**Product:** an industrial 3D printer with a heated chamber that prints from plastic filament, plain or metal-filled. It stands on its own rolling storage cabinet.

**Who needs it**
- Tool rooms and small-series workshops that print jigs, housings and metal-filled parts for later sintering.
- They need large parts that don't warp, in two materials, without a dedicated print room.

**Printing**
- Part size at least 350 x 350 x 350 mm, all of it within reach of either nozzle.
- The idle nozzle must not touch or drip on the part.
- Nozzle 400 °C, bed 130 °C, chamber 80 °C.
- Head speed 250 mm/s; 25 mm³/s of melt per nozzle.
- Parts up to 12 kg, lifted out on their build surface at 0.9 to 1.2 m above the floor.
- The print can be watched from the screen.

**Filament**
- Two spools, 270 mm diameter, 100 mm wide, bore 52 mm, each with 3 kg of 1.75 mm filament (3.6 kg in all).
- Kept dry at 40 °C or more while printing.

**Site**
- Indoor workshop, 15 to 30 °C.
- At most 1,200 mm wide, 1,050 mm deep and 2,250 mm high, with doors shut and all handles and signal lights included.
- At most 400 kg with two full spools; rolls on a level floor and can be braked.
- One 230 V, 16 A single-phase socket.
- Storage for at least 40 kg of tools and supplies.

**Safety**
- Emergency stop to ISO 13850.
- Opening a door to the moving axes stops them; a paused job must not cool down.
- Surfaces touched in normal use stay below 60 °C.

**Volume:** 60 a year.

**Making:** we assemble, wire and test in-house. Regular suppliers cover castings, mouldings, extrusions, machining, sheet metal, welding, rubber, springs, printed plastics, coating and circuit boards.

The designer's answer:

## What the numbers ask for

I size the travel at 400 mm each way. A 350 mm part then keeps 25 mm all round for brims and purge lines. The bed is sized for 15 kg, which with its own moving parts makes a lift of about 300 N. The hard part is heat: the chamber runs at up to 90 °C, and motors, belts, electronics and coolant must live beside it.

## Main choices

| Question | Chosen | Rejected, and why |
|---|---|---|
| What moves under the nozzle | Heads in X and Y; bed only sinks | Bed shuttling in Y: at 3 m/s² it shakes a 12 kg part with 36 N on every line |
| Two materials | Two carriages on one beam | Two nozzles on one carriage: the idle one travels over the part and can drip |
| Where the X and Y drives sit | In a cooled loft above the chamber | Inside the chamber: their three motors would start at 90 °C before their own heat |
| Bed lift | One ball screw and two rails at the back | Several screws round the bed: more hot bearings, and they must stay in step |
| Spools | Warm bay beside the chamber, axis 1,367 mm up | On the roof: 3.6 kg spools lifted above shoulder height |
| Structure | Printer unit on a separate cabinet | One tall frame: a weldment 1.6 m high to weld, coat and move in one piece |

The body is 1,050 x 840 x 1,710 mm. The left 160 mm holds the spools, with the electrics below them, and the chamber takes most of the rest. The cabinet height puts the lowered build glass 1,014 mm above the floor.

## A hot box under a cool loft

The liner is 1 mm stainless sheet, 706 mm wide, in 20 mm of foam. Without the doorway, walls and floor measure about 1.9 m². At 0.04 W/mK and 65 K they lose 1.9 x 0.04/0.02 x 65 = 250 W. Two 700 W heaters leave the rest for the glass, the ceiling and warm-up.

Two pleated covers and a shield on the gantry close the top. A brush closes the slot through which the hot ends reach down.

The door has two panes with a 4 mm air gap.

## A bed hung from behind

The load's centre lies 348 mm in front of the screw, and the guide blocks stand 62 mm apart. With the load centred, each of the four blocks takes 300 x 348 / 62 / 2 = 840 N, so I use size 15 rails; catalogues rate such blocks at about 10 kN, which leaves room for a part off centre.

The Z plate is steel because its rails are. Over 554.5 mm and 70 K it grows 0.47 mm. Aluminium would grow 0.89 mm and bend against the rails. The plate hangs from the deck, and its foot slides on two bushes. The saddle is steel too; in aluminium it would spread the blocks 0.17 mm more than the rails over their 220 mm spacing.

The screw has a 5 mm lead. At 0.88 N m and 90% efficiency it lifts 1,000 N. The load can turn it back with about 0.2 N m, so the motor has a spring-set brake.

The bed sinks 12 mm below its last layer to unload. The lintel then stands 414 mm above the glass, and the doorway is 444 mm wide for a 430 mm glass.

## Two heads on one beam

Each carriage travels 470 mm: the shared 400 mm and 70 mm more to its parking place. A parked nozzle stands 55 mm outside the glass, over a waste cup. It crosses a spring-steel lip on the way, which wipes it.

Each head rides on a short vertical guide. A servo cam lifts it 2 mm when parked. When working, it rests on a stop bolt with a switch, so the nozzle itself can probe the glass.

The beam is 40 x 40 x 5 mm aluminium tube (I = 146,000 mm⁴). With 30 N of heads at the middle of its 786 mm span it sags 0.03 mm. One motor drives both Y belts through two half shafts, so the sides can't lose step with each other. On a pulley radius of 6.37 mm, 0.30 N m gives 47 N in X and 0.89 N m gives 140 N in Y.

## From cold strand to 450 °C

A toothed wheel of 5.2 mm pitch radius pushes the strand. Below it, a titanium neck 4 mm long with 9.4 mm² of metal passes roughly 9 W/mK x 9.4 mm² x 390 K / 4 mm = 8 W. Water takes that away; fans on the heads would stir loft air into the chamber.

The heater block is copper. The nozzle is hardened tool steel, against metal-filled strand.

Pump and radiator stand on the spool bay's roof, so water lies above mains wiring. A drained tray sits under them, and a welded gutter with its own drain closes the shaft above the electrics.

## Materials and processes at 60 a year

Most pieces are needed 60 to 240 times a year, so I avoid moulds and casting patterns.

| Pieces | Material | Process and what it asks |
|---|---|---|
| Frames | S235 tube, 30 x 30 x 2 and x 3 | Sawn, drilled, welded; square ends |
| Skins, panels, drawers | DC01, mostly 1.5 mm | Laser and bend; inside radius equal to thickness |
| Liner, ducts, shield | Stainless 304, 1 and 1.5 mm | Laser and bend; welded or screwed |
| Deck, bed, carrier, arms, Z foot | Aluminium tooling plate | Milled; flat stock faces kept |
| Z plate; saddle | S235 | Laser-cut with milled rail seats; milled |
| Risers, carriages, cooling blocks, extruders | 6061-T6 | Milled; waterways are straight drillings |
| Hubs, shafts, nozzles | Acetal, 303, H13 | Turned |
| Feed wheels | 16MnCr5 | Hobbed, hardened |
| Insulation | EPDM foam; silicone sponge at bed, heaters and ceiling | Cut from sheet |
| Drip tray | PA12 | Printed in one piece with its drain |

Bought: motors, rails, ball screw, belts, bearings, fans, heaters, pump, switchgear, screen, cameras, hinges, slides and castors. The controller board is our own.

## Order of assembly

1. Weld and coat the cabinet; fit castors, slides, drawers and doors.
2. Weld and coat the printer shell, then hoist it by four eye bolts onto the cabinet's locating pins.
3. Lower in the insulated liner and fit its heaters.
4. Build the Z axis and its bed outside the machine and lower them in, foot loose.
5. Build gantry and heads on the deck, lower it onto peeled shims, and draw the Z plate up to it on its dowels.
6. Fit Z motor, spool hubs, cooling and electrics.
7. Close the covers; test earth, leaks and interlocks; level the bed and probe both nozzles.

## Check against the brief

| Target | Verdict |
|---|---|
| 350 mm cube, either nozzle | Met: 400 x 400 x 400 |
| Idle nozzle clear of the part | Met: parked 55 mm outside the glass |
| 400 / 130 / 80 °C | To be tested; designed for 450 / 150 / 90 |
| 250 mm/s; 25 mm³/s | To be tested; drives sized for 300 mm/s, feed for 74 mm³/s |
| 12 kg part | Lift met: 1,000 N against 300 N; bed sag open, estimated at 0.3 mm and to be tested |
| Unloading at 0.9 to 1.2 m | Met: 1,014 mm |
| Watching the print | Met: one camera on the layer, one in the chamber |
| Spools; 40 °C | Spools fit; temperature to be tested, 150 W heater |
| 1,200 x 1,050 x 2,250 mm | Met: 1,077 x 927 x 2,024 |
| 400 kg, rolling, braked | Estimated 290 to 331 kg, to be weighed; with 65 kg of load, the usual catalogue rule of a third of the weight per castor asks 132 kg of the four braked castors' 150 each |
| 16 A | Met by rating: 11.3 + 2.3 + 0.2 = 13.8 A |
| 40 kg storage | Two drawers designed for 25 kg each; to be tested |
| Emergency stop, interlocks | To be tested: two channels; an open guard cuts the axis drives and leaves the heat on |
| Below 60 °C to the touch | To be tested |
| Workshop at 15 to 30 °C | To be tested at both ends: warm-up in the cold, loft and electrics in the heat |
| No warping, no print room | To be tested: heated chamber with a HEPA and carbon filter |
| 60 a year | None of our own pieces needs a mould; our hours to assemble, wire and test each machine are still to be worked out |

Weak spots, and what they still ask:
- The bed is a cantilever. Under a 12 kg part near the bottom I estimate 0.3 mm of sag at its front edge, if plate and rails bend as one. The bed map is taken empty and won't see it. This stays open: before release the arms and Z plate must get stiffer, or the controller must correct the map for the printed weight.
- The layer being printed lies 16 mm above the door window's top edge, so to someone standing only the cameras show it; the brief asks for no other view.
- With the heat left on, an operator who opens the door or the loft's hatch meets hot surfaces. Before release both need a hot-surface sign. The instructions ask for heat-proof gloves at a paused job and a bed below 60 °C at unloading.
- My first mass estimate was 290 kg; the pieces add up to 331 kg. I plan with the higher figure; the model still states the first.
- The belt clamps' lanes are 1.25 mm deep, but the back of a belt with 2 mm pitch is only about 0.64 mm thick. That leaves 0.61 mm of play against teeth 0.75 mm high, so before release each clamp needs a strip behind the belt that presses them home; their grip is then to be tested. The model still lacks both these strips and the hot-surface signs.

design.py (build123d, millimetres) builds the pieces and their assembly, and ends with product, the parts list, where each made piece names the folder of its shop programs. Its other words: bodies: what moves as one, the first standing still; joins: how the copies of a body hold; joints: a tree, each at 0 in the pose drawn; stops: copies that meet at the end of a range; couples: gears, screws, belts and cables; followers: pushed along until they touch; springs: their two ends; cables: drawn only; order: each copy with the way it comes from, and how far; show: about six seconds of the product at work; slings: cloth or cord fast to two bodies; bends: pressed aside as the other moves; carries: the load of its use; yearly: how many are made in a year; spec: the ratings, loads, sizes and flows of such a product; drives: what moves each axis; tools: tool points with their payload; harnesses: wires and cables with their ends, holds and runs, cut to length. Part 1 of 9:

FILE: design.py
"""Heated-chamber filament printer with two independent heads, on a storage cabinet."""

import math
from functools import cache
from itertools import accumulate
from typing import NamedTuple

from build123d import *


# ---- Body. x from the left skin, y from the front; z from the underside of each unit.
W, D = 1050, 840
BEVEL_X, BEVEL_Y = 900, 50
CASTOR_H, CAB_H, FOOT_H, H = 72, 750, 38, 850
COLUMN_W, PILLAR_X = 312, 824
XC, YC = (COLUMN_W + PILLAR_X) / 2, D / 2
T, T_LINER, T_BRACKET = 1.5, 1, 3
GAP = 2  # round doors and drawers
DOOR_W = PILLAR_X - COLUMN_W - 2 * GAP

# ---- Frames of square tube, by their middle lines
TUBE, TUBE_WALL, TUBE_R, THICK_WALL, THICK_R = 30, 2, 3, 3, 4
FRAME_Y = BEVEL_Y + T
LEFT, RIGHT = T + TUBE / 2, W - T - TUBE / 2
FRONT, REAR = FRAME_Y + TUBE / 2, D - T - TUBE / 2
XM, YM = W / 2, (FRONT + REAR) / 2
LONG, SIDE = RIGHT - LEFT - TUBE, REAR - FRONT - TUBE
INSIDE_Y = (FRONT + TUBE / 2, REAR - TUBE / 2)
LOW, TOP = T + TUBE / 2, H - T - TUBE / 2
LONG_HOLES, SIDE_HOLES, POST_HOLES, POST_HOLE_Y = (-440, -140, 140, 440), (-300, 0, 300), (-140, 140), 4.5
EYE_THREAD, EYE_PLUG, EYE_SINK = 10, (25.9, 15), 4  # for eye bolts; each plug lies sunk in the top of its post, under a fillet weld

# ---- Cabinet
CASTOR_X, CASTOR_Y = (100, 937), (78, D - 78)
CASTOR_PLATE, CASTOR_PITCH, CASTOR_T, CASTOR_TRAIL, WHEEL_D, WHEEL_W = 60, 44, 2.5, 25, 50, 22
BAR_W, BAR_T, BAR_Y = 70, 8, 45  # flat bars over the castors
CAB_LOW, CAB_TOP, CAB_FLOOR = BAR_T + TUBE / 2, CAB_H - T - TUBE / 2, BAR_T + TUBE
CAB_POST = CAB_H - BAR_T - T
CAB_SCREWS = [(x, z) for x in (18, COLUMN_W - 18) for z in (15, CAB_H - 15)]
CAB_FLANGE, CAB_SILL = 32, 26
CUPBOARD, CUPBOARD_R, CUPBOARD_Z, CUPBOARD_HINGE_Z, SEAM = (480, 500), 55, 370, (-150, 150), 1
CATCH_Z, CATCH_Y = CUPBOARD_Z + CUPBOARD[1] / 2 + 2, (-25, 25)
LATCH_X, LATCH_HOLES, LATCH_AXIS, LATCH_TRAVEL = (8, 48), [(32, y) for y in (-11.5, 11.5)], 9, (-3, 12)
FRONT_H, FRONT_T, FRONT_Z = 341, 8, (28, 376)
DRAWER_D, DRAWER_H, DRAWER_RISE, DRAWER_TRAVEL = 600, 150, 22, (-3, 400)  # a push inward frees the slides' catch
SLIDE_L, SLIDE_H, SLIDE_T, SLIDE_Y, SLIDE_RISE = 550, 45, 12.7, 58, 90
SLIDE_HOLES, RUNNER_HOLES = (40, 270, 500), (70, 470)
DRAWER_HALF = (PILLAR_X - COLUMN_W) / 2 - SLIDE_T

# ---- Printer shell
FOOT_X, FOOT_Y, FOOT_D = (52, 955), (60, D - 60), 56
FOOT_PIN = (10, 15)  # on the cabinet's top, one in the sole of each foot
FOOT_RAIL_Y = (FRONT, D - FRONT)
FLOOR_RAIL_Y = 126.5
PAN_X, PAN_Y, PAN_H, PAN_LIP = (215, 921), (150, 560), 16, 20
PAN_SCREWS = [(x, y) for x in (PAN_X[0] - 12, PAN_X[1] + 12) for y in (PAN_Y[0] + 50, PAN_Y[1] - 50)]
SILL_H, JAMB_Y, PILLAR_END = 49, 14, 60
DOOR_H, DOOR_Z, DOOR_HINGE_Z = 525, 313.5, (-194, 194)
HINGE_X = PILLAR_X - GAP / 2
PANE_T, DOOR_FRAME_T, DOORWAY, DOORWAY_Z = 4, 4, (444, 487), 324.5  # the lintel stands 414 over the lowered glass
GASKET_W, DOOR_GASKET, BAY_GASKET = 6, (2, 6.3), (0.8, 2.2)  # heights of foot and lip as they sit; a free lip stands 1.5 higher, and presses with 5 N in all
HANDLE_X, HANDLE_L, HANDLE_OUT, HANDLE_W, HANDLE_T = 333, 200, 65, 20, 10
HANDLE_HOLES = [(HANDLE_X, DOOR_Z + s * (HANDLE_L - HANDLE_T) / 2) for s in (-1, 1)]
LOCK_X, LOCK_HOLES, LOCK_POLE, DOOR_MAGNETS = 328, (-26, 26), (16, 40), (-150, 150)
TARGET_T, TARGET_HOLES = 5, [(LOCK_X, DOOR_Z + z) for z in (-14, 14)]  # the lock's coded armature on the door
HATCH_Z, HATCH_T, HATCH_TOP = 583, 2, 48
HATCH_HINGE_X, HATCHWAY, HATCHWAY_Z = (XC - 170, XC + 170), (460, 200), 712
HATCH_SWITCH, HATCH_SWITCH_W = (325, 620), 13
BOW_PITCH, BOW_DROP, BOW_OUT, HATCH_BOW_Z, BAY_BOW_Z = 76, 35, 12, 621, 358
PANEL_X = COLUMN_W / 2
SCREEN, SCREEN_Z, SCREEN_BODY, SCREEN_DEPTH, SCREEN_HOLES = (115, 192), 696, (100, 166), 14, (66, 126)
SCREEN_VIEW = (104, 176)
STRIP, STRIP_Z, STRIP_T, PORT_X = (136, 28), 501, 2, 48
STOP_Z, STOP_PLATE = 350, 60
COLUMN_TOP, COLUMN_TOP_X, COLUMN_FOOT = 80, (60, 260), [(110, 16), (270, 16)]
TOWER, POLE_D, POLE_H, TOWER_BASE_H, LENS_D, LENS_H, TOWER_CAP_H = (178, 105), 24, 99, 31, 63, 46, 23
RING_H = 11.5
FAN_Y, FAN_Z = (YC - 298, YC + 298), 776
FAN_PITCH = {40: 32, 60: 50, 80: 71.5, 120: 105}
FAN_T = {40: 10, 60: 15, 80: 25, 120: 38}
BAY_DOOR, BAY_DOOR_R, BAY_DOOR_Z, BAY_DOOR_T, BAY_SEAL = (624, 347), 45, 504, 5, 2
LOCK_BACK = -BAY_DOOR_T - BAY_SEAL - T - 0.2
LOCK_END = LOCK_BACK - T_BRACKET + 0.2
BAY_WAY, BAY_WAY_R = (584, 315), 30
BAY_HINGE_Y, BAY_HINGE_Z, BAY_LOCK_Z, LOCK_HOLE = (YC - 210, YC + 210), 683, 377, 16.2
BAY_X, BAY_Y, BAY_Z = 124, (118, 722), (332, 675)  # inside
SPOOL_D, SPOOL_W, SPOOL_BORE, SPOOL_X, SPOOL_Y, SPOOL_Z = 270, 100, 52, 4, (YC - 153, YC + 153), 507
HUB_L, HUB_SEATS, HUB_SEAT, HUB_WAY, AXLE_FLATS = SPOOL_W + 4, (15, SPOOL_W - 4), 27.92, 24, 19
HUB_THREAD, HUB_THREAD_Z, HUB_CORE = 30, (1, 10), 28.4  # the cap screws into the hub and clamps the spool
HUB_CAP, HUB_CAP_RELIEF, HUB_CAP_L, HUB_CAP_HOLLOW = (58, 4.5), (27.5, (0, 2.5)), 9, (12, 5)
AXLE_END, AXLE_SCREW, AXLE_THREAD_L, AXLE_STUD, AXLE_STUD_L = BAY_X - SPOOL_X, 6, 14, 8, 12
AXLE_RELIEF = (6, (AXLE_END, AXLE_END + 2.5))
AXLE_BAR_T, AXLE_BAR_W = 10, 40
BAY_HEATER, GUARD, GUARD_LIP, GUARD_HOLES = (65, 395), (90, 104, 54), 16, [(0, -61), (0, 61)]
WOUND_D = 230
FEED_SENSORS = [(55, SPOOL_Y[0] + WOUND_D / 2), (55, SPOOL_Y[1] - WOUND_D / 2)]
GUIDE_TUBE_D, UNION_D, UNION_ENDS, TUBE_HOLDER_H = 4, 12, (-16, 14), 28
UNION_PLACES, UNION_TURN = [(190, 413), (530, 765)], 45  # from these, each filament tube bows under the roof to its head
TUBE_ARM_Y, TUBE_ARM_HOLES, TUBE_BRACKET_HOLES = 435, (395, 420), (590, 615)
PUMP, FILLER_HOLE, RADIATOR = (65, 530), 60, (T + FAN_T[80] + 1, FAN_Y[1])
HOSE_D, PUMP_PORTS, PUMP_MOUTH, RADIATOR_PORTS, RADIATOR_MOUTH = 4, [(-15, 22), (15, 22)], 56, [(-20, 35), (20, 35)], 48
BAY_ROOF_SCREWS = [*((PUMP[0], PUMP[1] + s * 48) for s in (-1, 1)), *((RADIATOR[0] + 40, RADIATOR[1] - y) for y in (8, 32))]
DRIP_X, DRIP_Y, DRIP_H, DRIP_T, DRAIN, DRAIN_L, DRAIN_D, DRAIN_WAYS = (31, 100), (473, 762), 14, 2, (70, 748), 14, 8, [(48, 738), (76, 742)]
GUTTER_L, GUTTER_H, GUTTER_FALL, GUTTER_REAR, GUTTER_DRAIN = 720, 22, 1.2, (805, 560), 13  # it falls so many degrees to its rear end
SERVICE, SERVICE_R, SERVICE_Z = (624, 268), 55, 162
SERVICE_FRAME_T = 4
SERVICE_SCREWS = [(YC + y, SERVICE_Z + z) for y, z in [(-305, 0), (305, 0), (-191, -125), (191, -125), (-191, 125), (191, 125)]]
SERVICE_FANS = {60: (630, 166), 40: (182, 109)}
INLET, ISOLATOR, NETWORK = (95, 110), (95, 260), (95, 180)  # on a plate in the frame, behind a window of the rear panel
CONNECTOR_X, CONNECTOR_Y, CONNECTOR_WINDOW, CONNECTOR_WINDOW_Z = 142, D - T - TUBE_R, (76, 220), 185
KEYHOLE = 9  # the rear panel hangs on its loosened top screws until it is lifted so far


class Hinge(NamedTuple):
    length: float
    leaf: float
    thick: float
    pin: float  # height of the pin over the fixed leaf's seat
    knuckle: float
    heel: float  # height of the heels that meet when it is open
    step: float  # the moving leaf's seat stands so much higher
    hole_x: float
    hole_z: float
    screw: int

    @property
    def opens(self):
        return math.floor(180 - 2 * math.degrees(math.atan2(self.heel - self.pin, self.knuckle + 0.3)))


DOOR_HINGE = Hinge(63, 43, 11, 7, 6.8, 11, 0, 20, 18, 5)
BAY_HINGE = Hinge(72, 39, 14, 12, 7, 14, BAY_SEAL + BAY_DOOR_T, 31, 24, 5)
HATCH_HINGE = Hinge(50, 25, 3, 5, 4.8, 8.5, 0, FRONT - BEVEL_Y, 15, 4)

# ---- Chamber
LINER_X, LINER_Y, LINER_Z = (215, 921), (INSIDE_Y[0], 783), (T + TUBE, 600)
SHIM_T, SHIM_D, RIM_SEAL_W, RIM_SEAL_T = 2, 12, 6, 3  # the deck lies on shims that are peeled until it is flat, and the liner grows into a soft seal
RIM_Z = LINER_Z[1] - SHIM_T
BOARD_T, BOARD_FOOT, PAN_BOARD_T, CEILING_T = 20, LINER_Z[0] + 0.5, 14, 10
SIDE_BOARD, REAR_BOARD, FRONT_BOARD = (700, 564, BOARD_T), (746, 532, BOARD_T), (148, 536, BOARD_T)
FLOOR_BOARD, PAN_BOARD = (706, 610, BOARD_T), (700, 404, PAN_BOARD_T)
SIDE_BOARD_AT, REAR_BOARD_AT = (sum(LINER_Y) / 2, BOARD_FOOT + SIDE_BOARD[1] / 2), (XC, BOARD_FOOT + REAR_BOARD[1] / 2)
FRONT_BOARDS_AT = [(x, LINER_Z[0] + FRONT_BOARD[1] / 2) for x in (XC - (REAR_BOARD[0] - FRONT_BOARD[0]) / 2, XC + (REAR_BOARD[0] - FRONT_BOARD[0]) / 2)]
DUCT_Y, DUCT_Z, DUCT, DUCT_FAN_Z, DUCT_HEATER_Z = 355, 285, (130, 490, 90), -175, 75
VENT_W, VENT_PITCH, DUCT_VENTS, DUCT_RINGS = 6, 8, 8, 5  # slots of the outlet and of the fan's inlet
HEATER_L, HEATER_CORE, FINS, FIN_T, FIN_PITCH, FIN_GAP = 180, 6, 25, 1, 5, 2  # the fins fill the duct: 21 l/s take 13 W/K, so 700 W hold them 55 K over the chamber
DUCT_STUDS = [(u, v) for u in (-77, 77) for v in (-200, 200)]
HEATER_BOARD, HEATER_BOARD_AT = (150, 220, BOARD_T), (DUCT_Y, DUCT_Z + DUCT_HEATER_Z)  # let into the side boards, where the liner is hottest
DUCT_HEATER_HOLES = [(u, DUCT_HEATER_Z + v) for u in (-40, 40) for v in (-70, 70)]
FILTER, FILTER_STUDS = (835, 300), [(0, -112), (0, 112)]
AIR_PROBE, AIR_PROBE_D, AIR_PROBE_L = (775, 450), 10, 60
LAMP, LAMP_STUDS, LAMP_SOCKET = (XC, 574), [(-221, 0), (221, 0)], (270, -27)  # lamp and lens lie above the nozzles' plane
CAMERA, CAMERA_OUT, CAMERA_TURN, CAMERA_STUDS, CAMERA_HOLES = (260, 567), 24, 40, [(-14, -14), (14, -14)], [(0, -10), (0, 10)]
GUIDE_Z, DUCT_LEADS, BED_LEADS, BOARD_WAY = 581, (DUCT_Y, 215), (690, 288), 26
FILTER_LEADS, FRONT_LEADS = (FILTER[0], FILTER[1] - 80), [(LAMP[0] - LAMP_SOCKET[0], LAMP[1] + LAMP_SOCKET[1]), (CAMERA[0], CAMERA[1] - 38)]

# ---- Axes. Here x counts from the chamber's middle
BUILD, BED_Y, TIP_Z = 400, 355, 566
PARK, HOME_Y, BED_DROP = 270, BED_Y + BUILD / 2, 200
UNLOAD = 12  # the bed goes so much lower to let a full-height print out
DECK_T, DECK_HALF, DECK_Y, WINDOW, WINDOW_Y = 10, 438, (82, 803), (636, 530), 390
DECK_Z = LINER_Z[1] + DECK_T
MID = LINER_Z[1] - TUBE / 2
DECK_HOLES, DECK_EYES = (-340, -300, 300, 340), [(x, y) for x in (-270, 270) for y in (108, 700)]  # M8 for eye bolts
BEARER_W, BEARER_HOLES = 16, [(x, DECK_Y[1] - 5.5) for x in (-170, 170)]  # carries the deck where the Z axis hangs from it
PLATE_T, Z_PLATE_T, Z_PLATE_HALF, Z_PLATE_Y, Z_FOOT_T, Z_FOOT_W = 12, 10, 150, 770, 10, 24
Z_FLOAT = 3  # the Z plate hangs from the deck; its foot slides on two bushes as it grows 0.5, and they shift 2 to square it
Z_BUSH, Z_FOOT_Y, Z_PLATE_MID = (13.95, 9, Z_FOOT_T + 2 * Z_FLOAT), Z_PLATE_Y + Z_PLATE_T - Z_FOOT_W / 2, Z_PLATE_Y + Z_PLATE_T / 2
Z_PLATE_Z = (LINER_Z[0] + T_LINER + Z_FLOAT + Z_FOOT_T, LINER_Z[1])
Z_TOP_HOLES = [(x, Z_PLATE_MID) for x in (-135, -90, 90, 135)]
Z_DOWELS, DOWEL_D, DOWEL_L = [(x, Z_PLATE_MID) for x in (-40, 40)], 4, 16
Z_BASE_HOLES = [(x, Z_PLATE_MID) for x in (-70, 70)]
Z_FOOT_HOLES, Z_CLAMP_HOLES = [(x, Z_FOOT_Y) for x in (-163, 163)], [(x, z) for x in (-78, 78) for z in (100, 295, 490)]
Z_RAIL_X, Z_RAIL_Z, Z_SENSOR, Z_FLAG = 110, 317, (85, 547), (82, -20)  # home lies 5 short of the nozzles
RAIL_SEAT, RAIL_SEAT_W = 1, 17  # milled seats; the left rail of each pair bears on its outer shoulder
Z_SEAT_Y = Z_PLATE_Y + RAIL_SEAT
SCREW_Y, SCREW_LEAD, SCREW_SHOULDER, FK_BORE, BRIDGE_H = 703, 5, -20, 36.1, 54
FOOT_SEAT, Y_SEAT = 25.98, 21.98  # N7, for the outer rings of a 6000 and a 608
BRIDGE_HOLES = [(x, y) for x in (-51, 51) for y in (-18, 18)]


class Guide(NamedTuple):
    rail: tuple  # width, height, length
    pitch: float
    holes: int
    screw: int
    under_head: float
    block: tuple  # width, height over the rail's foot, length
    clear: float
    pattern: tuple  # across, along


class Coil(NamedTuple):
    wire: float
    outer: float
    active_coils: int
    free_length: float
    fitted_length: float


Z_GUIDE = Guide((15, 15, 540), 60, 9, 4, 9.7, (34, 28, 61), 4.3, (26, 26))  # rail 15 with square blocks
Y_GUIDE = Guide((15, 10, 470), 40, 12, 3, 5.5, (32, 16, 59), 4, (25, 25))  # mini rail 15, long blocks
X_GUIDE = Y_GUIDE._replace(rail=(15, 10, 608), holes=15)
LIFT_GUIDE = Guide((9, 6.5, 55), 20, 3, 3, 3, (20, 10, 40), 2, (15, 16))  # mini rail 9, long block

# ---- Bed, z from the top of the glass
BED, GLASS_T, BED_T, PAD_T, BED_BOARD_T = 430, 4, 8, 1.5, 6
PAD_LEADS, PAD_LEADS_AT, BED_EARTH, BED_ANCHOR = (40, 24), (-45, BED_Y + 188), (-80, BED_Y + 210), (-80, 655)
BED_UNDER = -GLASS_T - BED_T
BED_SPACER, BED_COVER_HOLES = (7, 4.3, 8), [(x, BED_Y + y) for x in (-207.5, 207.5) for y in (-130, 130)]
FINGER_NOTCH, FINGER_NOTCH_X = (50, 14), (-80, 80)  # under the glass's front edge
CARRIER_Z, SADDLE_Z, SADDLE_HALF = (-51, -36), (-103, 19), 135
SADDLE_Y = (Z_SEAT_Y - Z_GUIDE.block[1] - PLATE_T, Z_SEAT_Y - Z_GUIDE.block[1])
Z_BLOCKS = [(x, z) for x in (-Z_RAIL_X, Z_RAIL_X) for z in (-74, -12)]
BUFFER, Z_BUFFERS = (16, 14), [(x, sum(SADDLE_Y) / 2) for x in (-95, 95)]  # under the deck: the saddle meets them 1 past the nozzles, and the heads yield 4
ARM_X, ARM_T, ARM_TOP_Y, ARM_END_Z = (-60, 60), 10, (230, 450, 680), (-63, -92)
SADDLE_HOLES = [*((x, z) for x in ARM_X for z in ARM_END_Z), *((x, sum(CARRIER_Z) / 2) for x in (-35, 35))]
LEVEL_POINTS = [(-180, BED_Y - 185), (180, BED_Y - 185), (0, BED_Y + 185)]
NUT_HOLES = [(19 * math.cos(math.radians(a)), 19 * math.sin(math.radians(a))) for a in (0, 45, 135, 180, 225, 315)]  # ball nut 16
CLIP_X, CLIP_GROOVE, CLIP_GROOVE_H = (-150, 150), 5, 0.8
NUT_BORE, NUT_NIPPLE_ANGLE, BLOCK_NIPPLE_Z = 28.2, -22.5, 22

# ---- Y drive, z from the top of the deck
Y_RAIL_X, Y_BELT_X, Y_SHAFT_Y, Y_SHAFT_Z, Y_IDLER_Y = 393, 363, 765, 38, 120
NEMA23, NEMA23_PITCH, Y_MOTOR_L, Y_COUPLING_X, Y_SHAFT_X, Y_BEARING_X = 57, 47.14, 76, 45, (61, 370), (334, 346)
Y_SHAFT_D, Y_JOURNAL_L, Y_FLAT, Y_FLAT_L = 10, 15, 3.5, (14, 20)
Y_BLOCK_TOP = Y_GUIDE.block[1] - RAIL_SEAT
Y_MOTOR_FEET = [(Y_MOTOR_L / 2 + 17, y) for y in (-18, 18)]
Y_BEARING_HOLES = [(sum(Y_BEARING_X) / 2, y) for y in (-21.5, 21.5)]
TEETH, BELT_PITCH, BELT_W, BELT_T = 20, 2, 9, 1.39
PULLEY_R = (TEETH * BELT_PITCH / math.pi - 0.51) / 2  # GT2
BELT_GRIP, BELT_LANE, GROOVE_W, GROOVE_H, CLAMP_GROOVES = 1.25, BELT_W + 0.4, 1, 0.75, 13
PULLEY_BELT, IDLER_BELT, IDLER_L = 12.5, 9.5, 16  # middle of the belt from the hub's end
PULLEY_SCREW_Z, COUPLING_L, COUPLING_SCREWS = 3.25, 30, (7, 23)
Y_IDLER_X = Y_BELT_X - IDLER_BELT
Y_IDLER_FEET = [(Y_IDLER_X - 17, y) for y in (-8, 8)]
BELLOWS_Z, BELLOWS_HALF, BELLOWS_FOLDS, CLOTH_T = (582, 598), 350, 18, 0.4
BELLOWS_BAR_Y, BELLOWS_BAR_W, BELLOWS_BAR_X = (90, 680), 8, (-300, -100, 100, 300)
CHAIN_W, Y_CHAIN_H, Y_CHAIN_X, Y_CHAIN_START, Y_CHAIN_TOP = 25, 25, -424.5, 424, 76
X_CHAIN_H, X_CHAIN_Y, X_CHAIN_START = 17, 102.5, 52
CHAIN_HOLES, CHAIN_END, CHAIN_ANCHOR, CHAIN_SPARE = (-5, 5), 8, 15, 20  # from the end screws to the chain's end, the tie mount, and the bend at the travel's end
Z_SENSOR_WAY, SENSOR_WAY_D = (76, 755), 10

# ---- Gantry and heads: y from the nozzles, z from the feed motors' axis
TIP = -70
HEAD_Z = TIP_Z - TIP
BEAM, BEAM_WALL, BEAM_R, BEAM_HALF, BEAM_Y, BEAM_Z = 40, 5, 1, 410, 69, 50
BEAM_FRONT, BEAM_LOW, BEAM_TOP = BEAM_Y - BEAM / 2, BEAM_Z - BEAM / 2, BEAM_Z + BEAM / 2
Y_RAIL_Y = BED_Y + BEAM_Y
RISER_W, RISER_H = 36, HEAD_Z + BEAM_LOW - DECK_Z - Y_BLOCK_TOP
RISER_BOLTS, FINGER_X = [(0, -9), (0, 9)], Y_RAIL_X - Y_BELT_X
FINGER_Z = Y_SHAFT_Z + PULLEY_R + BELT_T - Y_BLOCK_TOP
FINGER_HOLES = [(FINGER_X + x, y) for x in (-8, 8) for y in (-25, 25)]
CHAIN_BRACKET_HOLES = [(y, 30) for y in (-22, 22)]
X_MOTOR_X, X_IDLER_X, X_LANE, X_MOTOR_Z = 348, 316, 10, 27  # from the beam's middle and top
OVERTRAVEL, STOP_POST, STOP_SLEEVE = 2, (10, 5.3, 17), (20, 5, 6)  # each end stop of X and Y reaches over the block, and cushions the carriage or the riser
SENSOR_SIDE, SENSOR_HOLES, SENSOR_H, SENSOR_SPOT, FLAG_GAP = 13, (10, 20), 8, 3, 2  # a steel flag passes over each home sensor
Y_FLAG_L, Y_FLAG_T = 56, 2
TRAY_HALF, TRAY_T, TRAY_HOLES = 290, 3, [(x, BEAM_Y + 8) for x in (-250, 250, -18, 18)]  # the middle two also hold the nozzle camera
NOZZLE_CAMERA, NOZZLE_CAMERA_W, NOZZLE_CAMERA_DIP, NOZZLE_CAMERA_HOLES = (79, -3), 20, 40, [(0, -6), (0, 6)]  # it looks down at the line of the nozzles' tips
SHIELD_Y, SHIELD_POST_X, SHIELD_POST_D, SHIELD_POST_WALL = (-18, 78), 305, 10, 2
SHIELD_Z = tuple(z - HEAD_Z for z in BELLOWS_Z)
SHIELD_NOTCH, SHIELD_WINDOW, SHIELD_WINDOW_Y, SHIELD_GLASS = (22, 6), (190, 36), 51, (200, 44, 2)  # the notches pass 7 over the bellows guides
SHIELD_SLOT, BRUSH_Y, BRUSH_T, BRUSH_HOLES = (2 * PARK + 44, 14), (18, 28), 2, [(x, 23) for x in (-220, -75, 75, 220)]
WIPER_X, WIPER_HALF, WIPER_HOLES = 262, 24, [(x, 42) for x in (-12, 12)]
CUP_Z = (TIP - 27, TIP - 10)
LIP_T, LIP_W, LIP_OVER, LIP_HOLES = 0.1, 22, 0.2, [(y, TIP - 16) for y in (-6, 6)]  # a head crosses its lip lowered, and lifts over the cup
FEED_TEETH, FEED_MODULE, FILAMENT = 26, 0.4, 1.75
FEED_X, ROLLER_X, LIFT = -6.25, 5.85, 2  # the teeth bite 0.25 into the strand, and the lever has room for 0.4
FEED_WHEEL_Z, FEED_SCREW_Z, FEED_BORE, FEED_PILOT = (13, 24), 21.5, 5, 22.2  # from the motor's face
FEED_HOLES = [(FEED_X + x, z) for x in (-15.5, 15.5) for z in (-15.5, 15.5)]  # NEMA 17
PIVOT = FEED_HOLES[2]
BODY_X, BODY_Y, BODY_Z, BLOCK_Y, BLOCK_TOP = (-28, 5), (-10, 7), (-21, 26), (7, 17), 32
WATER_X, WATER_Y, WATER_Z, WATER_END, WATER_D, CROSS_D, PORT_L, PLUG_L = (-16, 18), 11.5, -8.7, -18, 3, 3.4, 7, 6.5
TENSION, LEVER_R, LEVER_BORES, TENSION_L = (-5, 19), 3.8, (4.5, 2.98), 15
NIP_H, CLAMP_Z, SLEEVE_D, SLEEVE_Z = 13, -15, 7, (-39, -3.5)
STRAND_BORE, ORIFICE, SLEEVE_NECK, BREAK_NECK, BREAK_THREAD, BREAK_TOP = 2, 0.4, 3.1, 4, 5, -30.5
ROLLER_SLOT, NOZZLE_FLATS, MELT_END = (4.4, 14), 7, TIP + 1.3
HOT_X, HOT_Z, CARTRIDGE_X, PROBE_X, MELT_Z = (-11, 15), (-64, -44), 8, -7, -50
POT_Z, POT_D = (-33, -27), 4.5  # the sheathed tails of cartridge and thermocouple end above the shield
NOZZLE_RELIEF = (4.5, (HOT_Z[0] - 0.5, HOT_Z[0] + 1.5))
CARRIAGE_Y, CARRIAGE_HALF, CARRIAGE_Z = (27, 33), 28, (27, 116)  # its lower edge stands 6 over the feed motor
LIFT_RAIL_Z, LIFT_BLOCK_Z, TONGUE_HALF, TONGUE_Y, CAP_Z = 55.5, 52, 11.5, 7.5, (86, 92)
LIFT_SPRING, LIFT_SPRING_Z, SPRING_SEAT, SPRING_BOSS_T = (-19, 22), (90, 108), 6, 5
STOP_BOSS_Z, STOP_BOLT_L, FINE_PITCH = (70, 78), 22, 0.5  # in line with the spring
CAP_HOLES = [(x, 12.5) for x in (-6, 6)]
CAM_Z, CAM_SCREW_Z, CAM_BORE = (11, 17), 13.5, 4.8  # from the servo's ears
CAM_D, CAM_GAP, SERVO_X, SERVO_Z, SERVO_EARS = 12, 0.5, (-6, 17), 104, (-8.3, 19.3)  # the cam stands clear of the working head
CAM_THROW = (LIFT + CAM_GAP) / 2
HOOK_Z, HOOK_HOLES = SERVO_Z - CAM_THROW + CAM_D / 2 + CAM_GAP, [(x, 71) for x in (-4.5, 4.5)]
BRACKET_Z, BRACKET_HALF, BRACKET_HOLES = (94, 97), 25, [(x, 77) for x in (-9, 9)]
X_CLAMP_L, X_CLAMP_Z, KEEPER_T = 32, (2, BRACKET_Z[0] - BEAM_TOP), 2
X_CLAMP_Y = (-X_LANE - PULLEY_R - BELT_GRIP, -7)  # from the beam's middle
X_CLAMP_HOLES, KEEPER_HOLES = [(x, -12) for x in (-12, 12)], [(x, 19) for x in (-6, 6)]

LEVEL_COIL = Coil(2.5, 16, 5, 32, BED_UNDER - CARRIER_Z[1])  # 220 N; the rear one carries 105 N of the bed and a full print
LIFT_COIL = Coil(0.7, 5.5, 10, 23.5, LIFT_SPRING_Z[1] - LIFT_SPRING_Z[0])  # 10 N; with the head's 6 N, 16 N on the stop, or 20 N on the lifting cam
PINCH_COIL = Coil(0.9, 6, 8, 19.5, TENSION_L)  # 24 N, which is 53 N on the strand

# ---- Electrical plate, behind the service panel
WALL_X = XC - Y_RAIL_X - TUBE / 2
PLATE_SHEET = 2
PLATE_X, PLATE, PLATE_HOLES = (WALL_X - 10 - PLATE_SHEET, WALL_X - 10), (570, 224), [(YC + y, SERVICE_Z + z) for y in (-265, 265) for z in (-85, 85)]
DIN_Y, DIN_H, DIN_HOLES = (368, 700), 7.5, (400, 668)
WIRE_DUCT_L, UPPER_DUCT, LOWER_DUCT, DUCTS_HOLES = 260, (497, SERVICE_Z + 95.5), (545, SERVICE_Z - 95.5), (-100, 100)
BOARD, BOARD_AT, COMPUTER, COMPUTER_AT = (180, 100), (255, 190), (85, 56), (260, 98)
BOARD_HOLES = [(u, v) for u in (-85, -2.5, 85) for v in (-45, 45)]
COMPUTER_HOLES = [(u, v) for u in (-39, 19) for v in (-24.5, 24.5)]
PORT_EDGE, HEADER_AT, HEADER_TOP = COMPUTER[0] / 2 + 0.5, (-10, 24.5), 4.1
USB_HEADER, USB_HEADER_TOP = (-30, -5), 7.6
PORT_SIZE = {"RJ45": (11.9, 8.3, 14), "USB-A": (12.5, 5.1, 12), "USB-C": (8.4, 2.6, 6.5),
             "JST PH 3": (7.8, 4.5, 4.5), "JST PH 4": (9.8, 4.5, 4.5), "JST PH 6": (13.8, 4, 4.5), "JST XH 2": (7.3, 5.7, 5), "JST XH 4": (12.3, 5.7, 5)}
COMPUTER_PORTS = {"lan port": ("RJ45", (-18, 8.5)), "socket port": ("USB-A", (0, 6)), "camera port": ("USB-A", (0, 14.5)), "screen port": ("USB-C", (15, 3.3))}
SWITCHGEAR = {  # width, height, depth
    "End clamp": (6, 46, 34), "Supply": (85, 125, 128), "Breaker": (36, 85, 70), "Contactor": (36, 85, 62), "Safety relay": (22.5, 99, 112), "Heater relay": (22.5, 90, 98),
    "Terminal strip": (62, 56, 42)}
ON_RAIL = ["End clamp", "Supply", "End clamp", "Breaker", "Contactor", "Safety relay", *["Heater relay"] * 3, "Terminal strip", "End clamp"]
ON_RAIL_Y = list(accumulate((SWITCHGEAR[name][0] + 0.1 for name in ON_RAIL), initial=DIN_Y[0] + 2))
MAINS_ROW, CONTROL_ROW = 20, 34


class Terminals(NamedTuple):
    unit: str
    side: int  # 1 on top, -1 below
    row: float  # from the plate
    count: int
    pitch: float


TERMINALS = {
    "supply in": Terminals("Supply", 1, MAINS_ROW, 3, 7.5), "supply out": Terminals("Supply", -1, CONTROL_ROW, 4, 7.5),
    "breaker in": Terminals("Breaker", -1, MAINS_ROW, 2, 18), "breaker out": Terminals("Breaker", 1, MAINS_ROW, 2, 18),
    "contactor in": Terminals("Contactor", 1, MAINS_ROW, 2, 18), "contactor out": Terminals("Contactor", -1, MAINS_ROW, 2, 18), "coil": Terminals("Contactor", 1, CONTROL_ROW, 4, 5),
    "safety in": Terminals("Safety relay", 1, MAINS_ROW, 5, 4), "safety out": Terminals("Safety relay", 1, CONTROL_ROW, 4, 5),
    "relay in": Terminals("Heater relay", 1, CONTROL_ROW, 2, 5), "relay out": Terminals("Heater relay", -1, MAINS_ROW, 2, 10),
    "strip in": Terminals("Terminal strip", -1, MAINS_ROW, 10, 6.2), "strip out": Terminals("Terminal strip", 1, MAINS_ROW, 10, 6.2),
    "strip upper": Terminals("Terminal strip", 1, CONTROL_ROW, 10, 6.2)}
CONTACTS_DEEP, CONTACT_PITCH, INLET_DEEP, INLET_PITCH = 44, 9, 50, 12

# ---- Ways and holds of the wiring
GROMMET_HOLE, MAINS_HOLE, GROMMET_WALL, GLAND_BORE, GLAND_L, MOUNT, MOUNT_H, RING_T = 12, 16, 2, 9.5, 19, 13, 4.5, 0.8
P_CLIP_D, P_CLIP_T, P_CLIP_HOLE, TAB_H = 13, 1.6, (0, 12), 9
TIE_PITCH = 140  # at most, on a straight run
EARTH_LEAD = 155  # free length of those to the covers
HEATER_LANE = 282  # height on the electrics wall
MOTOR_LANE, GANTRY_LANE, LOFT_LANE = 114, 88, 13  # from the left skin: two under the spool bay, one on top of it
BAY_ANCHORS = [(GANTRY_LANE, 290 + k * TIE_PITCH) for k in range(4)]
WALL_FACE, WALL_WAYS = WALL_X - T, [(BOARD_AT[0] + 68, 296), BED_LEADS]
JAMB_WAY, HATCH_WAY, BAY_HEATER_WAY = (41, 410), (HATCH_SWITCH[0], HATCH_SWITCH[1] + 48), (BAY_HEATER[0], BAY_HEATER[1] + 50)
WALL_EARTHS, PLATE_EARTH, BED_PLUG = [(745, 80), (745, 55)], (348, UPPER_DUCT[1]), (112, 650, 300)


class Cable(NamedTuple):
    kind: str
    d: float


PAIR, QUAD, HOT_PAIR, HOT_TRIPLE = Cable("2x0.2 cable", 3.6), Cable("4x0.2 cable", 4.2), Cable("2x0.2 PTFE cable", 3.2), Cable("3x0.2 PTFE cable", 3.4)
Y_CABLE, Z_CABLE, HEATER_CABLE, FAN_CABLE = Cable("4x0.34 cable", 5.2), Cable("6x0.34 cable", 6), Cable("3x0.75 silicone cable", 5.7), Cable("3x0.5 silicone cable", 5.2)
BAY_CABLE, LOCK_CABLE, HOT_QUAD = Cable("2x0.5 silicone cable", 5), Cable("6x0.2 cable", 4.8), Cable("4x0.2 PTFE cable", 3.7)
BED_CABLE, BED_PAIR = Cable("3x0.75 silicone robot cable", 5.7), Cable("2x0.2 PTFE robot cable", 3.2)
CARTRIDGE_LEAD, PROBE_LEAD = Cable("2x0.5 glass-fibre cable", 3), Cable("3x0.08 screened glass-fibre cable", 1.5)
CONTROL_CABLE = Cable("18x0.25 cable", 8.7)  # its jacket parts it from the mains wires in the duct
# In the chains, which bend on 7.5 diameters or more
STEPPER_CABLE, TRIPLE, CARTRIDGE_CABLE = Cable("4x0.2 PTFE robot cable", 3.8), Cable("3x0.2 robot cable", 3.8), Cable("2x0.5 PTFE robot cable", 4.2)
PROBE_CABLE = Cable("3x0.08 screened PTFE robot cable", 2)  # a type K pair, and a drain wire that takes the screen to ground
TOUCH_CABLE = Cable("2x0.08 robot cable", 2)
CAMERA_CABLE = Cable("4x0.14 screened robot cable", 3.6)  # USB: its data pair is twisted


class Branch(NamedTuple):
    """What hangs on some pins of a controller socket."""
    end: str
    nets: str
    wire: str | Cable  # wires or cores on the electrical plate, a cable of its own for what leaves it
    amps: float
    pins: tuple = ()  # at the far end, if they don't count from 1


def coils(axis):
    return " ".join(f"{axis}_{coil}" for coil in ("A1", "A2", "B1", "B2"))


PH_COILS, COMPUTER_PINS = (1, 3, 4, 6), (2, 4, 6, 9, 8, 10)
SOCKETS = {
    "J1": [Branch("supply out", "+24V_IN +24V_IN GND GND", "1.5 mm2", 6)],
    "J2": [Branch("safety out", "+24V GND LIMIT SAFE", "0.25 mm2", 0.3), Branch("safety in", "S11 S12 S21 S22 S34", "0.25 mm2", 0.05), Branch("coil", "GND RESET DROPPED", "0.25 mm2", 0.2, (2, 3, 4)),
           *(Branch(f"relay {n} in", f"+24V HEAT{n}", "0.25 mm2", 0.02) for n in (1, 2, 3))],
    "J3": [Branch("header", "+5V +5V GND GND RXD TXD", "AWG22", 1.5, COMPUTER_PINS)],
    "J4": [*(Branch(f"touch {n}", f"TOUCH{n} GND", TOUCH_CABLE, 0.001) for n in (1, 2)), *(Branch(f"x home {n}", f"+24V GND HOME_X{n}", TRIPLE, 0.02) for n in (1, 2)),
           *(Branch(f"x motor {n}", coils(f"X{n}"), STEPPER_CABLE, 2, PH_COILS) for n in (1, 2))],
    **{f"J{4 + n}": [Branch(f"servo {n}", f"+5V_OUT GND SERVO{n}", TRIPLE, 0.5), Branch(f"probe {n}", f"GND TC{n}_P TC{n}_N", PROBE_CABLE, 0.001),
                     Branch(f"feed motor {n}", coils(f"E{n}"), STEPPER_CABLE, 1.7, PH_COILS), Branch(f"cartridge {n}", f"+24V_HEAD{n} NOZZLE{n}", CARTRIDGE_CABLE, 2.9)] for n in (1, 2)},
    "J7": [Branch("y home", "+24V GND HOME_Y", TRIPLE, 0.02), Branch("z home", "+24V GND HOME_Z", HOT_TRIPLE, 0.02),
           Branch("z motor", "+24V_BRAKE BRAKE " + coils("Z"), Z_CABLE, 2.8), Branch("y motor", coils("Y"), Y_CABLE, 2.8)],
    "J8": [*(Branch(f"loft fan {n}", "+24V FANS", PAIR, 0.1) for n in (1, 2)), Branch("pump", "+24V PUMP COOLANT GND", QUAD, 0.45), Branch("tower", "+24V AMBER RED GREEN", QUAD, 0.15),
           *(Branch(f"feed sensor {n}", f"+5V_OUT GND RUNOUT{n} FLOW{n}", QUAD, 0.03) for n in (1, 2))],
    "J9": [Branch("stop", "S11 S12 S21 S22", QUAD, 0.05), Branch("door lock", "SAFE DOOR1 GND DOOR2 +24V LOCK", LOCK_CABLE, 0.15), Branch("hatch", "DOOR1 GUARD1 DOOR2 GUARD2", QUAD, 0.05)],
    "J10": [Branch("bed sensor", "NTC1 GND", HOT_PAIR, 0.001),
            *(Branch(end, f"NTC{n + 2} GND", HOT_PAIR, 0.001, (4, 5)) for n, end in enumerate(("heater 1", "heater 2", "bay heater"))),
            Branch("filter", "+24V FILTER", HOT_PAIR, 0.17), Branch("air probe", "NTC5 GND +24V LIMIT", HOT_QUAD, 0.3)],
    "J11": [Branch("electrics fan", "+24V GND", PAIR, 0.07), Branch("board fan", "+24V GND", PAIR, 0.05)],
    "J13": [Branch("lamp", "+24V LAMP", HOT_PAIR, 0.2), Branch("button", "BUTTON GND RESET S34", QUAD, 0.05)]}
SOCKET_AT = {"J1": (-82, -8), "J2": (-62, -44), "J3": (22, -44), "J4": (17.5, 50), "J5": (45.5, 50), "J6": (69, 50), "J7": (-40, 50), "J8": (90, 3.5), "J9": (90, -27.5),
             "J10": (-68, 50), "J11": (48, -44), "J13": (66, -44)}
SOCKET_PINS = {ref: [net for branch in branches for net in branch.nets.split()] for ref, branches in SOCKETS.items()}
SOCKET_PITCH, PEG_IN, PEG_BACK = 3, 2.14, 4.58  # Micro-Fit

PITCH = {2: 0.4, 3: 0.5, 4: 0.7, 5: 0.8, 6: 1, 8: 1.25, 10: 1.5, HUB_THREAD: 1.5}
CLEAR = {2: 2.4, 3: 3.4, 4: 4.5, 5: 5.5, 6: 6.6, 8: 9, 10: 11}
COUNTERBORE = 3.2  # deep, for M3
LEAD_IN = 0.5
CLINCH_HOLE, RIVET_HOLE, STANDOFF_HOLE = {3: 4.2, 4: 5.4, 5: 6.4}, {4: 6, 5: 7}, {3: 4.2, 4: 7.1}
X, Y, Z = Vector(1, 0, 0), Vector(0, 1, 0), Vector(0, 0, 1)
AXES = {"x": X, "y": Y, "z": Z}
CUT, O = Mode.SUBTRACT, [(0, 0)]


# ---- Features. Across an axis, places are (y, z) for "x", (x, z) for "y" and (x, y) for "z".
def about(middle, size):
    return middle - size / 2, middle + size / 2


def square(across, along=None, at=(0, 0)):
    """The four corners of a hole pattern."""
    return [(u, v) for u in about(at[0], across) for v in about(at[1], along or across)]


def shifted(places, by):
    return [(u + by[0], v + by[1]) for u, v in places]


def both(places):
    """The places on the right, and their mirror images on the left."""
    return [(s * u, v) for s in (-1, 1) for u, v in places]


def spot(axis, level, place):
    u, v = place
    return Vector({"x": (level, u, v), "y": (u, level, v), "z": (u, v, level)}[axis])


def raise_sketch(axis, sketch, span, mode=Mode.ADD):
    """Extrudes a sketch along an axis, between two levels."""
    plane = {"x": Plane.YZ.offset(min(span)), "y": Plane.XZ.offset(-min(span)), "z": Plane.XY.offset(min(span))}[axis]
    extrude(plane.location * sketch, amount=max(span) - min(span), dir=AXES[axis], mode=mode)


def block(x, y, z, mode=Mode.ADD):
    with Locations((sum(x) / 2, sum(y) / 2, sum(z) / 2)):
        Box(abs(x[1] - x[0]), abs(y[1] - y[0]), abs(z[1] - z[0]), mode=mode)


def pad(axis, size, r, places, span, mode=Mode.ADD):
    """Rectangles with round corners."""
    with BuildSketch(mode=Mode.PRIVATE) as outline:
        with Locations(*places):
            RectangleRounded(*size, r) if r else Rectangle(*size)
    raise_sketch(axis, outline.sketch, span, mode)


def rod(axis, d, places, span, mode=Mode.ADD):
    with BuildSketch(mode=Mode.PRIVATE) as outline:
        with Locations(*places):
            Circle(d / 2)
    raise_sketch(axis, outline.sketch, span, mode)


def drill(axis, d, places, span):
    rod(axis, d, places, span, CUT)


def tap_blind(axis, d, places, span):
    """A thread from the face at span[0] to span[1], with its core hole three pitches deeper."""
    drill(axis, d, places, span)
    drill(axis, d - PITCH[d], places, (span[1], span[1] + math.copysign(3 * PITCH[d], span[1] - span[0])))


def bore(axis, d, places, span):
    """A hole for a fit, with a lead-in at span[0]."""
    drill(axis, d, places, span)
    with Locations(*(Plane(spot(axis, span[0], p), z_dir=AXES[axis] * (span[1] - span[0])) for p in places)):
        Cone(d / 2 + LEAD_IN, d / 2, LEAD_IN, align=(Align.CENTER, Align.CENTER, Align.MIN), mode=CUT)


def hexagon(flats, span, mode=Mode.ADD):
    with BuildSketch(mode=Mode.PRIVATE) as outline:
        RegularPolygon(flats / 2, 6, major_radius=False)
    raise_sketch("z", outline.sketch, span, mode)


def profile(axis, corners, span, r=0, mode=Mode.ADD):
    with BuildSketch(mode=Mode.PRIVATE) as outline:
        Polygon(*corners, align=None)
        if r:
            fillet(outline.vertices(), r)
    raise_sketch(axis, outline.sketch, span, mode)


def turn(corners, mode=Mode.ADD):
    """Revolves (r, z) corners about z."""
    with BuildSketch(Plane.XZ, mode=Mode.PRIVATE) as half:
        Polygon(*corners, align=None)
    revolve(half.sketch, Axis.Z, mode=mode)


def fold(axis, corners, span, t=T, r=None):
    """Bent sheet. The corners run along one face, with the metal on their left; r is the inside radius, t if left out."""
    r = r or t
    near = [Vector(c) for c in corners]
    lefts = [Z.cross(b - a).normalized() for a, b in zip(near, near[1:])]
    mitres = [(a + b) / (1 + a.dot(b)) for a, b in zip(lefts, lefts[1:])]
    far = [p + way * t for p, way in zip(near, [lefts[0], *mitres, lefts[-1]])]
    with BuildSketch(mode=Mode.PRIVATE) as section:
        Polygon(*((p.X, p.Y) for p in near + far[::-1]), align=None)
        for p, q, a, b in zip(near[1:], far[1:], lefts, lefts[1:]):
            outer, inner = (p, q) if a.cross(b).Z > 0 else (q, p)
            fillet(section.vertices().sort_by_distance(inner)[0], r)
            fillet(section.vertices().sort_by_distance(outer)[0], r + t)
    raise_sketch(axis, section.sketch, span)


def tube(axis, length, size=TUBE, wall=TUBE_WALL, r=TUBE_R):
    pad(axis, (size, size), r, O, about(0, length))
    pad(axis, (size - 2 * wall, size - 2 * wall), max(r - wall, 0), O, about(0, length), CUT)


def rivet_holes(axis, d, places, side=1):
    """Countersunk holes for flush rivet nuts, in one wall of a frame tube."""
    bore(axis, RIVET_HOLE[d], places, (side * TUBE / 2, 0))


def grille(axis, d, rings, place, span, step=None, slot=None, spoke=None):
    """Rings of four arc slots, each ring turned 45 degrees on the last."""
    step = step or d / 2 / (rings + 0.1)
    for k in range(rings):
        r = d / 2 - k * step
        with BuildSketch(mode=Mode.PRIVATE) as slots:
            with Locations(place):
                Circle(r)
                Circle(r - (slot or step / 2), mode=CUT)
                for angle in (0, 90):
                    Rectangle(2 * d, spoke or max(r / 3.5, 3), rotation=angle + 45 * k, mode=CUT)
        raise_sketch(axis, slots.sketch, span, CUT)


def outlet(place, out, row=X):
    """Where a plug or a lead leaves a piece: z is its way out, and its pins count along x."""
    return Location(Plane(place, x_dir=row, z_dir=out))


def motor_port(length):
    return outlet((26, 0, 5.5 - length), X, Y)


def mouth(kind, place):
    """The hollow of a socket, which opens along the place's z."""
    width, height, depth = PORT_SIZE[kind]
    with Locations(place):
        Box(width, height, depth, align=(Align.CENTER, Align.CENTER, Align.MAX), mode=CUT)
    if kind == "RJ45":
        with Locations(place * Pos(0, height / 2, 0)):
            Box(8, 1.7, depth, align=(Align.CENTER, Align.MAX, Align.MAX))  # contacts


def screw_terminals(place, count):
    """The wire entries of a terminal block."""
    with Locations(place), GridLocations(CONTACT_PITCH / 2, 0, count, 1):
        Cylinder(1.5, 6, align=(Align.CENTER, Align.CENTER, Align.MAX), mode=CUT)


def spaced(count, pitch):
    return [(k - (count - 1) / 2) * pitch for k in range(count)]


def hinge_holes(hinge, side, pins):
    """Screw places (across the pin, along it) of the leaves on one side of the pins at these places."""
    return [(u + side * hinge.hole_x, v + s * hinge.hole_z) for u, v in pins for s in (-1, 1)]


def swapped(places):
    return [(v, u) for u, v in places]


def rail_holes(guide):
    return spaced(guide.holes, guide.pitch)


def rail_seats(x):
    return -x + (RAIL_SEAT_W - Y_GUIDE.rail[0]) / 2, x


BELT_GROOVES = spaced(CLAMP_GROOVES, BELT_PITCH)
DOOR_PINS = [(HINGE_X, DOOR_Z + z) for z in DOOR_HINGE_Z]
CUPBOARD_PINS = [[(YC + s * CUPBOARD[0] / 2, CUPBOARD_Z + z) for z in CUPBOARD_HINGE_Z] for s in (-1, 1)]
CUPBOARD_POST_HOLES = hinge_holes(DOOR_HINGE, -1, CUPBOARD_PINS[0]) + hinge_holes(DOOR_HINGE, 1, CUPBOARD_PINS[1])
CUPBOARD_DOOR_HOLES = hinge_holes(DOOR_HINGE, -1, [(CUPBOARD[0] / 2, z) for z in CUPBOARD_HINGE_Z])
BAY_HOLES = {s: swapped(hinge_holes(BAY_HINGE, s, [(BAY_HINGE_Z, y) for y in BAY_HINGE_Y])) for s in (-1, 1)}
HATCH_HOLES = {s: swapped(hinge_holes(HATCH_HINGE, s, [(BEVEL_Y, x) for x in HATCH_HINGE_X])) for s in (-1, 1)}
HATCH_BOW_HOLES = [(x, HATCH_BOW_Z) for x in about(XC, BOW_PITCH)]
BAY_BOW_HOLES = [(y, BAY_BOW_Z) for y in about(YC, BOW_PITCH)]
FAN_STUDS = [p for y in FAN_Y for p in square(FAN_PITCH[80], at=(y, FAN_Z))]
CORNERS = [(x, y) for y in (FRONT, REAR) for x in (LEFT, RIGHT)]
ROOF_SCREWS = [*((XM + x, REAR) for x in LONG_HOLES), *((x, YM + y) for x in (LEFT, RIGHT) for y in SIDE_HOLES)]
REAR_SCREWS = [(XM + x, z) for x in LONG_HOLES for z in (LOW, MID, TOP)]
RIGHT_SCREWS = [*((YM + y, z) for y in SIDE_HOLES for z in (LOW, TOP)), *((y + POST_HOLE_Y, H / 2 + z) for y in (FRONT, REAR) for z in POST_HOLES)]
LINER_SCREWS = [(XM + x, FLOOR_RAIL_Y) for x in LONG_HOLES[1:3]]
BAY_HEATER_HOLES = [(x, BAY_HEATER[1]) for x in about(BAY_HEATER[0], 72)]
GUARD_SCREWS = shifted(GUARD_HOLES, (BAY_HEATER[0], YC))
FEED_SENSOR_HOLES = [(x + s * 20, y) for x, y in FEED_SENSORS for s in (-1, 1)]
HATCH_SWITCH_HOLES = [(HATCH_SWITCH[0], HATCH_SWITCH[1] + k) for k in SENSOR_HOLES]
INLET_HOLES = [(x, INLET[1]) for x in about(INLET[0], 50)]
SLIDE_SCREWS = [(SLIDE_Y + y, z + SLIDE_RISE) for z in FRONT_Z for y in SLIDE_HOLES]
DRAWER_CORNERS = square(2 * (DRAWER_HALF - T), DRAWER_D - 2 * T, at=(0, FRONT_T + DRAWER_D / 2))
FK_HOLES = square(44 * math.sqrt(0.5))  # FK 12
Y_STOP, X_END = (BUILD + Y_GUIDE.block[2]) / 2 + OVERTRAVEL, PARK + CARRIAGE_HALF + OVERTRAVEL
Y_STOPS = both([(Y_RAIL_X, Y_RAIL_Y + s * (Y_STOP + STOP_SLEEVE[0] / 2)) for s in (-1, 1)])
X_STOPS = both([(X_END + STOP_SLEEVE[0] / 2, 0)])

X_SENSOR, Y_SENSOR = X_END + 11.5, (Y_RAIL_X + 30, HOME_Y + BEAM_Y + Y_FLAG_L / 2 - SENSOR_SPOT)
Y_SENSOR_HOLES = [(Y_SENSOR[0], Y_SENSOR[1] + k) for k in SENSOR_HOLES]
X_SENSOR_HOLES = both([(X_SENSOR + k, SENSOR_SIDE) for k in SENSOR_HOLES])
Z_SENSOR_HOLES = [(Z_SENSOR[0] - k, Z_SENSOR[1]) for k in SENSOR_HOLES]
SCREEN_PORT, FEED_SENSOR_PORT, MOTOR_LEADS = outlet((0, -32.5, -SCREEN_DEPTH - 4), -Y), outlet((-15, 0, 22), -X, Y), outlet((0, -30.5, 10 - Y_MOTOR_L), -Y)
X_MOTOR_L, FEED_MOTOR_L = 48, 40


# ---- Cabinet
@cache
def make_cabinet_post():
    with BuildPart() as post:
        tube("z", CAB_POST)
    return post.part


@cache
def make_cabinet_long_rail():
    with BuildPart() as rail:
        tube("x", LONG)
    return rail.part


@cache
def make_cabinet_side_rail():
    with BuildPart() as rail:
        tube("y", SIDE)
    return rail.part


@cache
def make_castor_bar():
    with BuildPart() as bar:
        block(about(0, BAR_W), (BAR_Y, D - T), (0, BAR_T))
        drill("z", 6, [p for y in CASTOR_Y for p in square(CASTOR_PITCH, at=(0, y))], (0, BAR_T))
    return bar.part


def make_cabinet_floor():
    with BuildPart() as floor:
        for size in ((LONG - 1, SIDE + 2 * TUBE - 1), (LONG + 2 * TUBE - 1, SIDE - 1)):  # notched round the posts
            pad("z", size, 2, [(XM, YM)], (0, T))
    return floor.part


def make_cabinet_top():
    with BuildPart() as top:
        profile("z", [(0, T), (COLUMN_W, T), (COLUMN_W, 0), (BEVEL_X, 0), (W, BEVEL_Y), (W, D), (0, D)], (0, T))
    return top.part


def make_cabinet_left_skin():
    with BuildPart() as skin:
        fold("z", [(0, D), (0, T), (CAB_FLANGE, T)], (0, CAB_H - T))
        pad("x", CUPBOARD, CUPBOARD_R, [(YC, CUPBOARD_Z)], (0, T), CUT)
        drill("x", CLEAR[5], CUPBOARD_POST_HOLES, (0, T))
        drill("y", CLINCH_HOLE[4], CAB_SCREWS[:2], (T, 2 * T))
    return skin.part


def make_cabinet_right_skin():
    with BuildPart() as skin:
        fold("z", [(PILLAR_X, FRAME_Y), (PILLAR_X, 0), (BEVEL_X, 0), (W, BEVEL_Y), (W, D)], (0, CAB_H - T))
    return skin.part


def make_cabinet_rear_skin():
    with BuildPart() as skin:
        block((T, W - T), (0, T), (0, CAB_H - T))
    return skin.part


def make_column_post():
    with BuildPart() as post:
        fold("z", [(COLUMN_W - CAB_FLANGE, T), (COLUMN_W, T), (COLUMN_W, FRAME_Y)], (0, CAB_H - T))
        drill("y", CLINCH_HOLE[4], CAB_SCREWS[2:], (T, 2 * T))
    return post.part


@cache
def make_cabinet_sill():
    with BuildPart() as sill:
        fold("x", [(FRAME_Y, CAB_SILL), (0, CAB_SILL), (0, T)], about(0, PILLAR_X - COLUMN_W))
    return sill.part


PARTITION_X = (COLUMN_W - T / 2, PILLAR_X + T / 2)  # each stands over a rail


@cache
def make_partition():
    low, high = CAB_FLOOR + T, CAB_H - T
    with BuildPart() as wall:
        fold("y", [(-20, low), (T / 2, low), (T / 2, high), (-20, high)], INSIDE_Y)
        block((-20, T), (FOOT_Y[1] - TUBE / 2 - 1, INSIDE_Y[1]), (CAB_TOP - TUBE / 2 - 1, high), CUT)
        drill("x", CLINCH_HOLE[4], SLIDE_SCREWS, about(0, T))
    return wall.part


def make_shelf():
    with BuildPart() as shelf:
        fold("x", [(INSIDE_Y[1], -20), (INSIDE_Y[1], 0), (INSIDE_Y[0], 0), (INSIDE_Y[0], -20)], (T + TUBE_R, COLUMN_W - T))
    return shelf.part
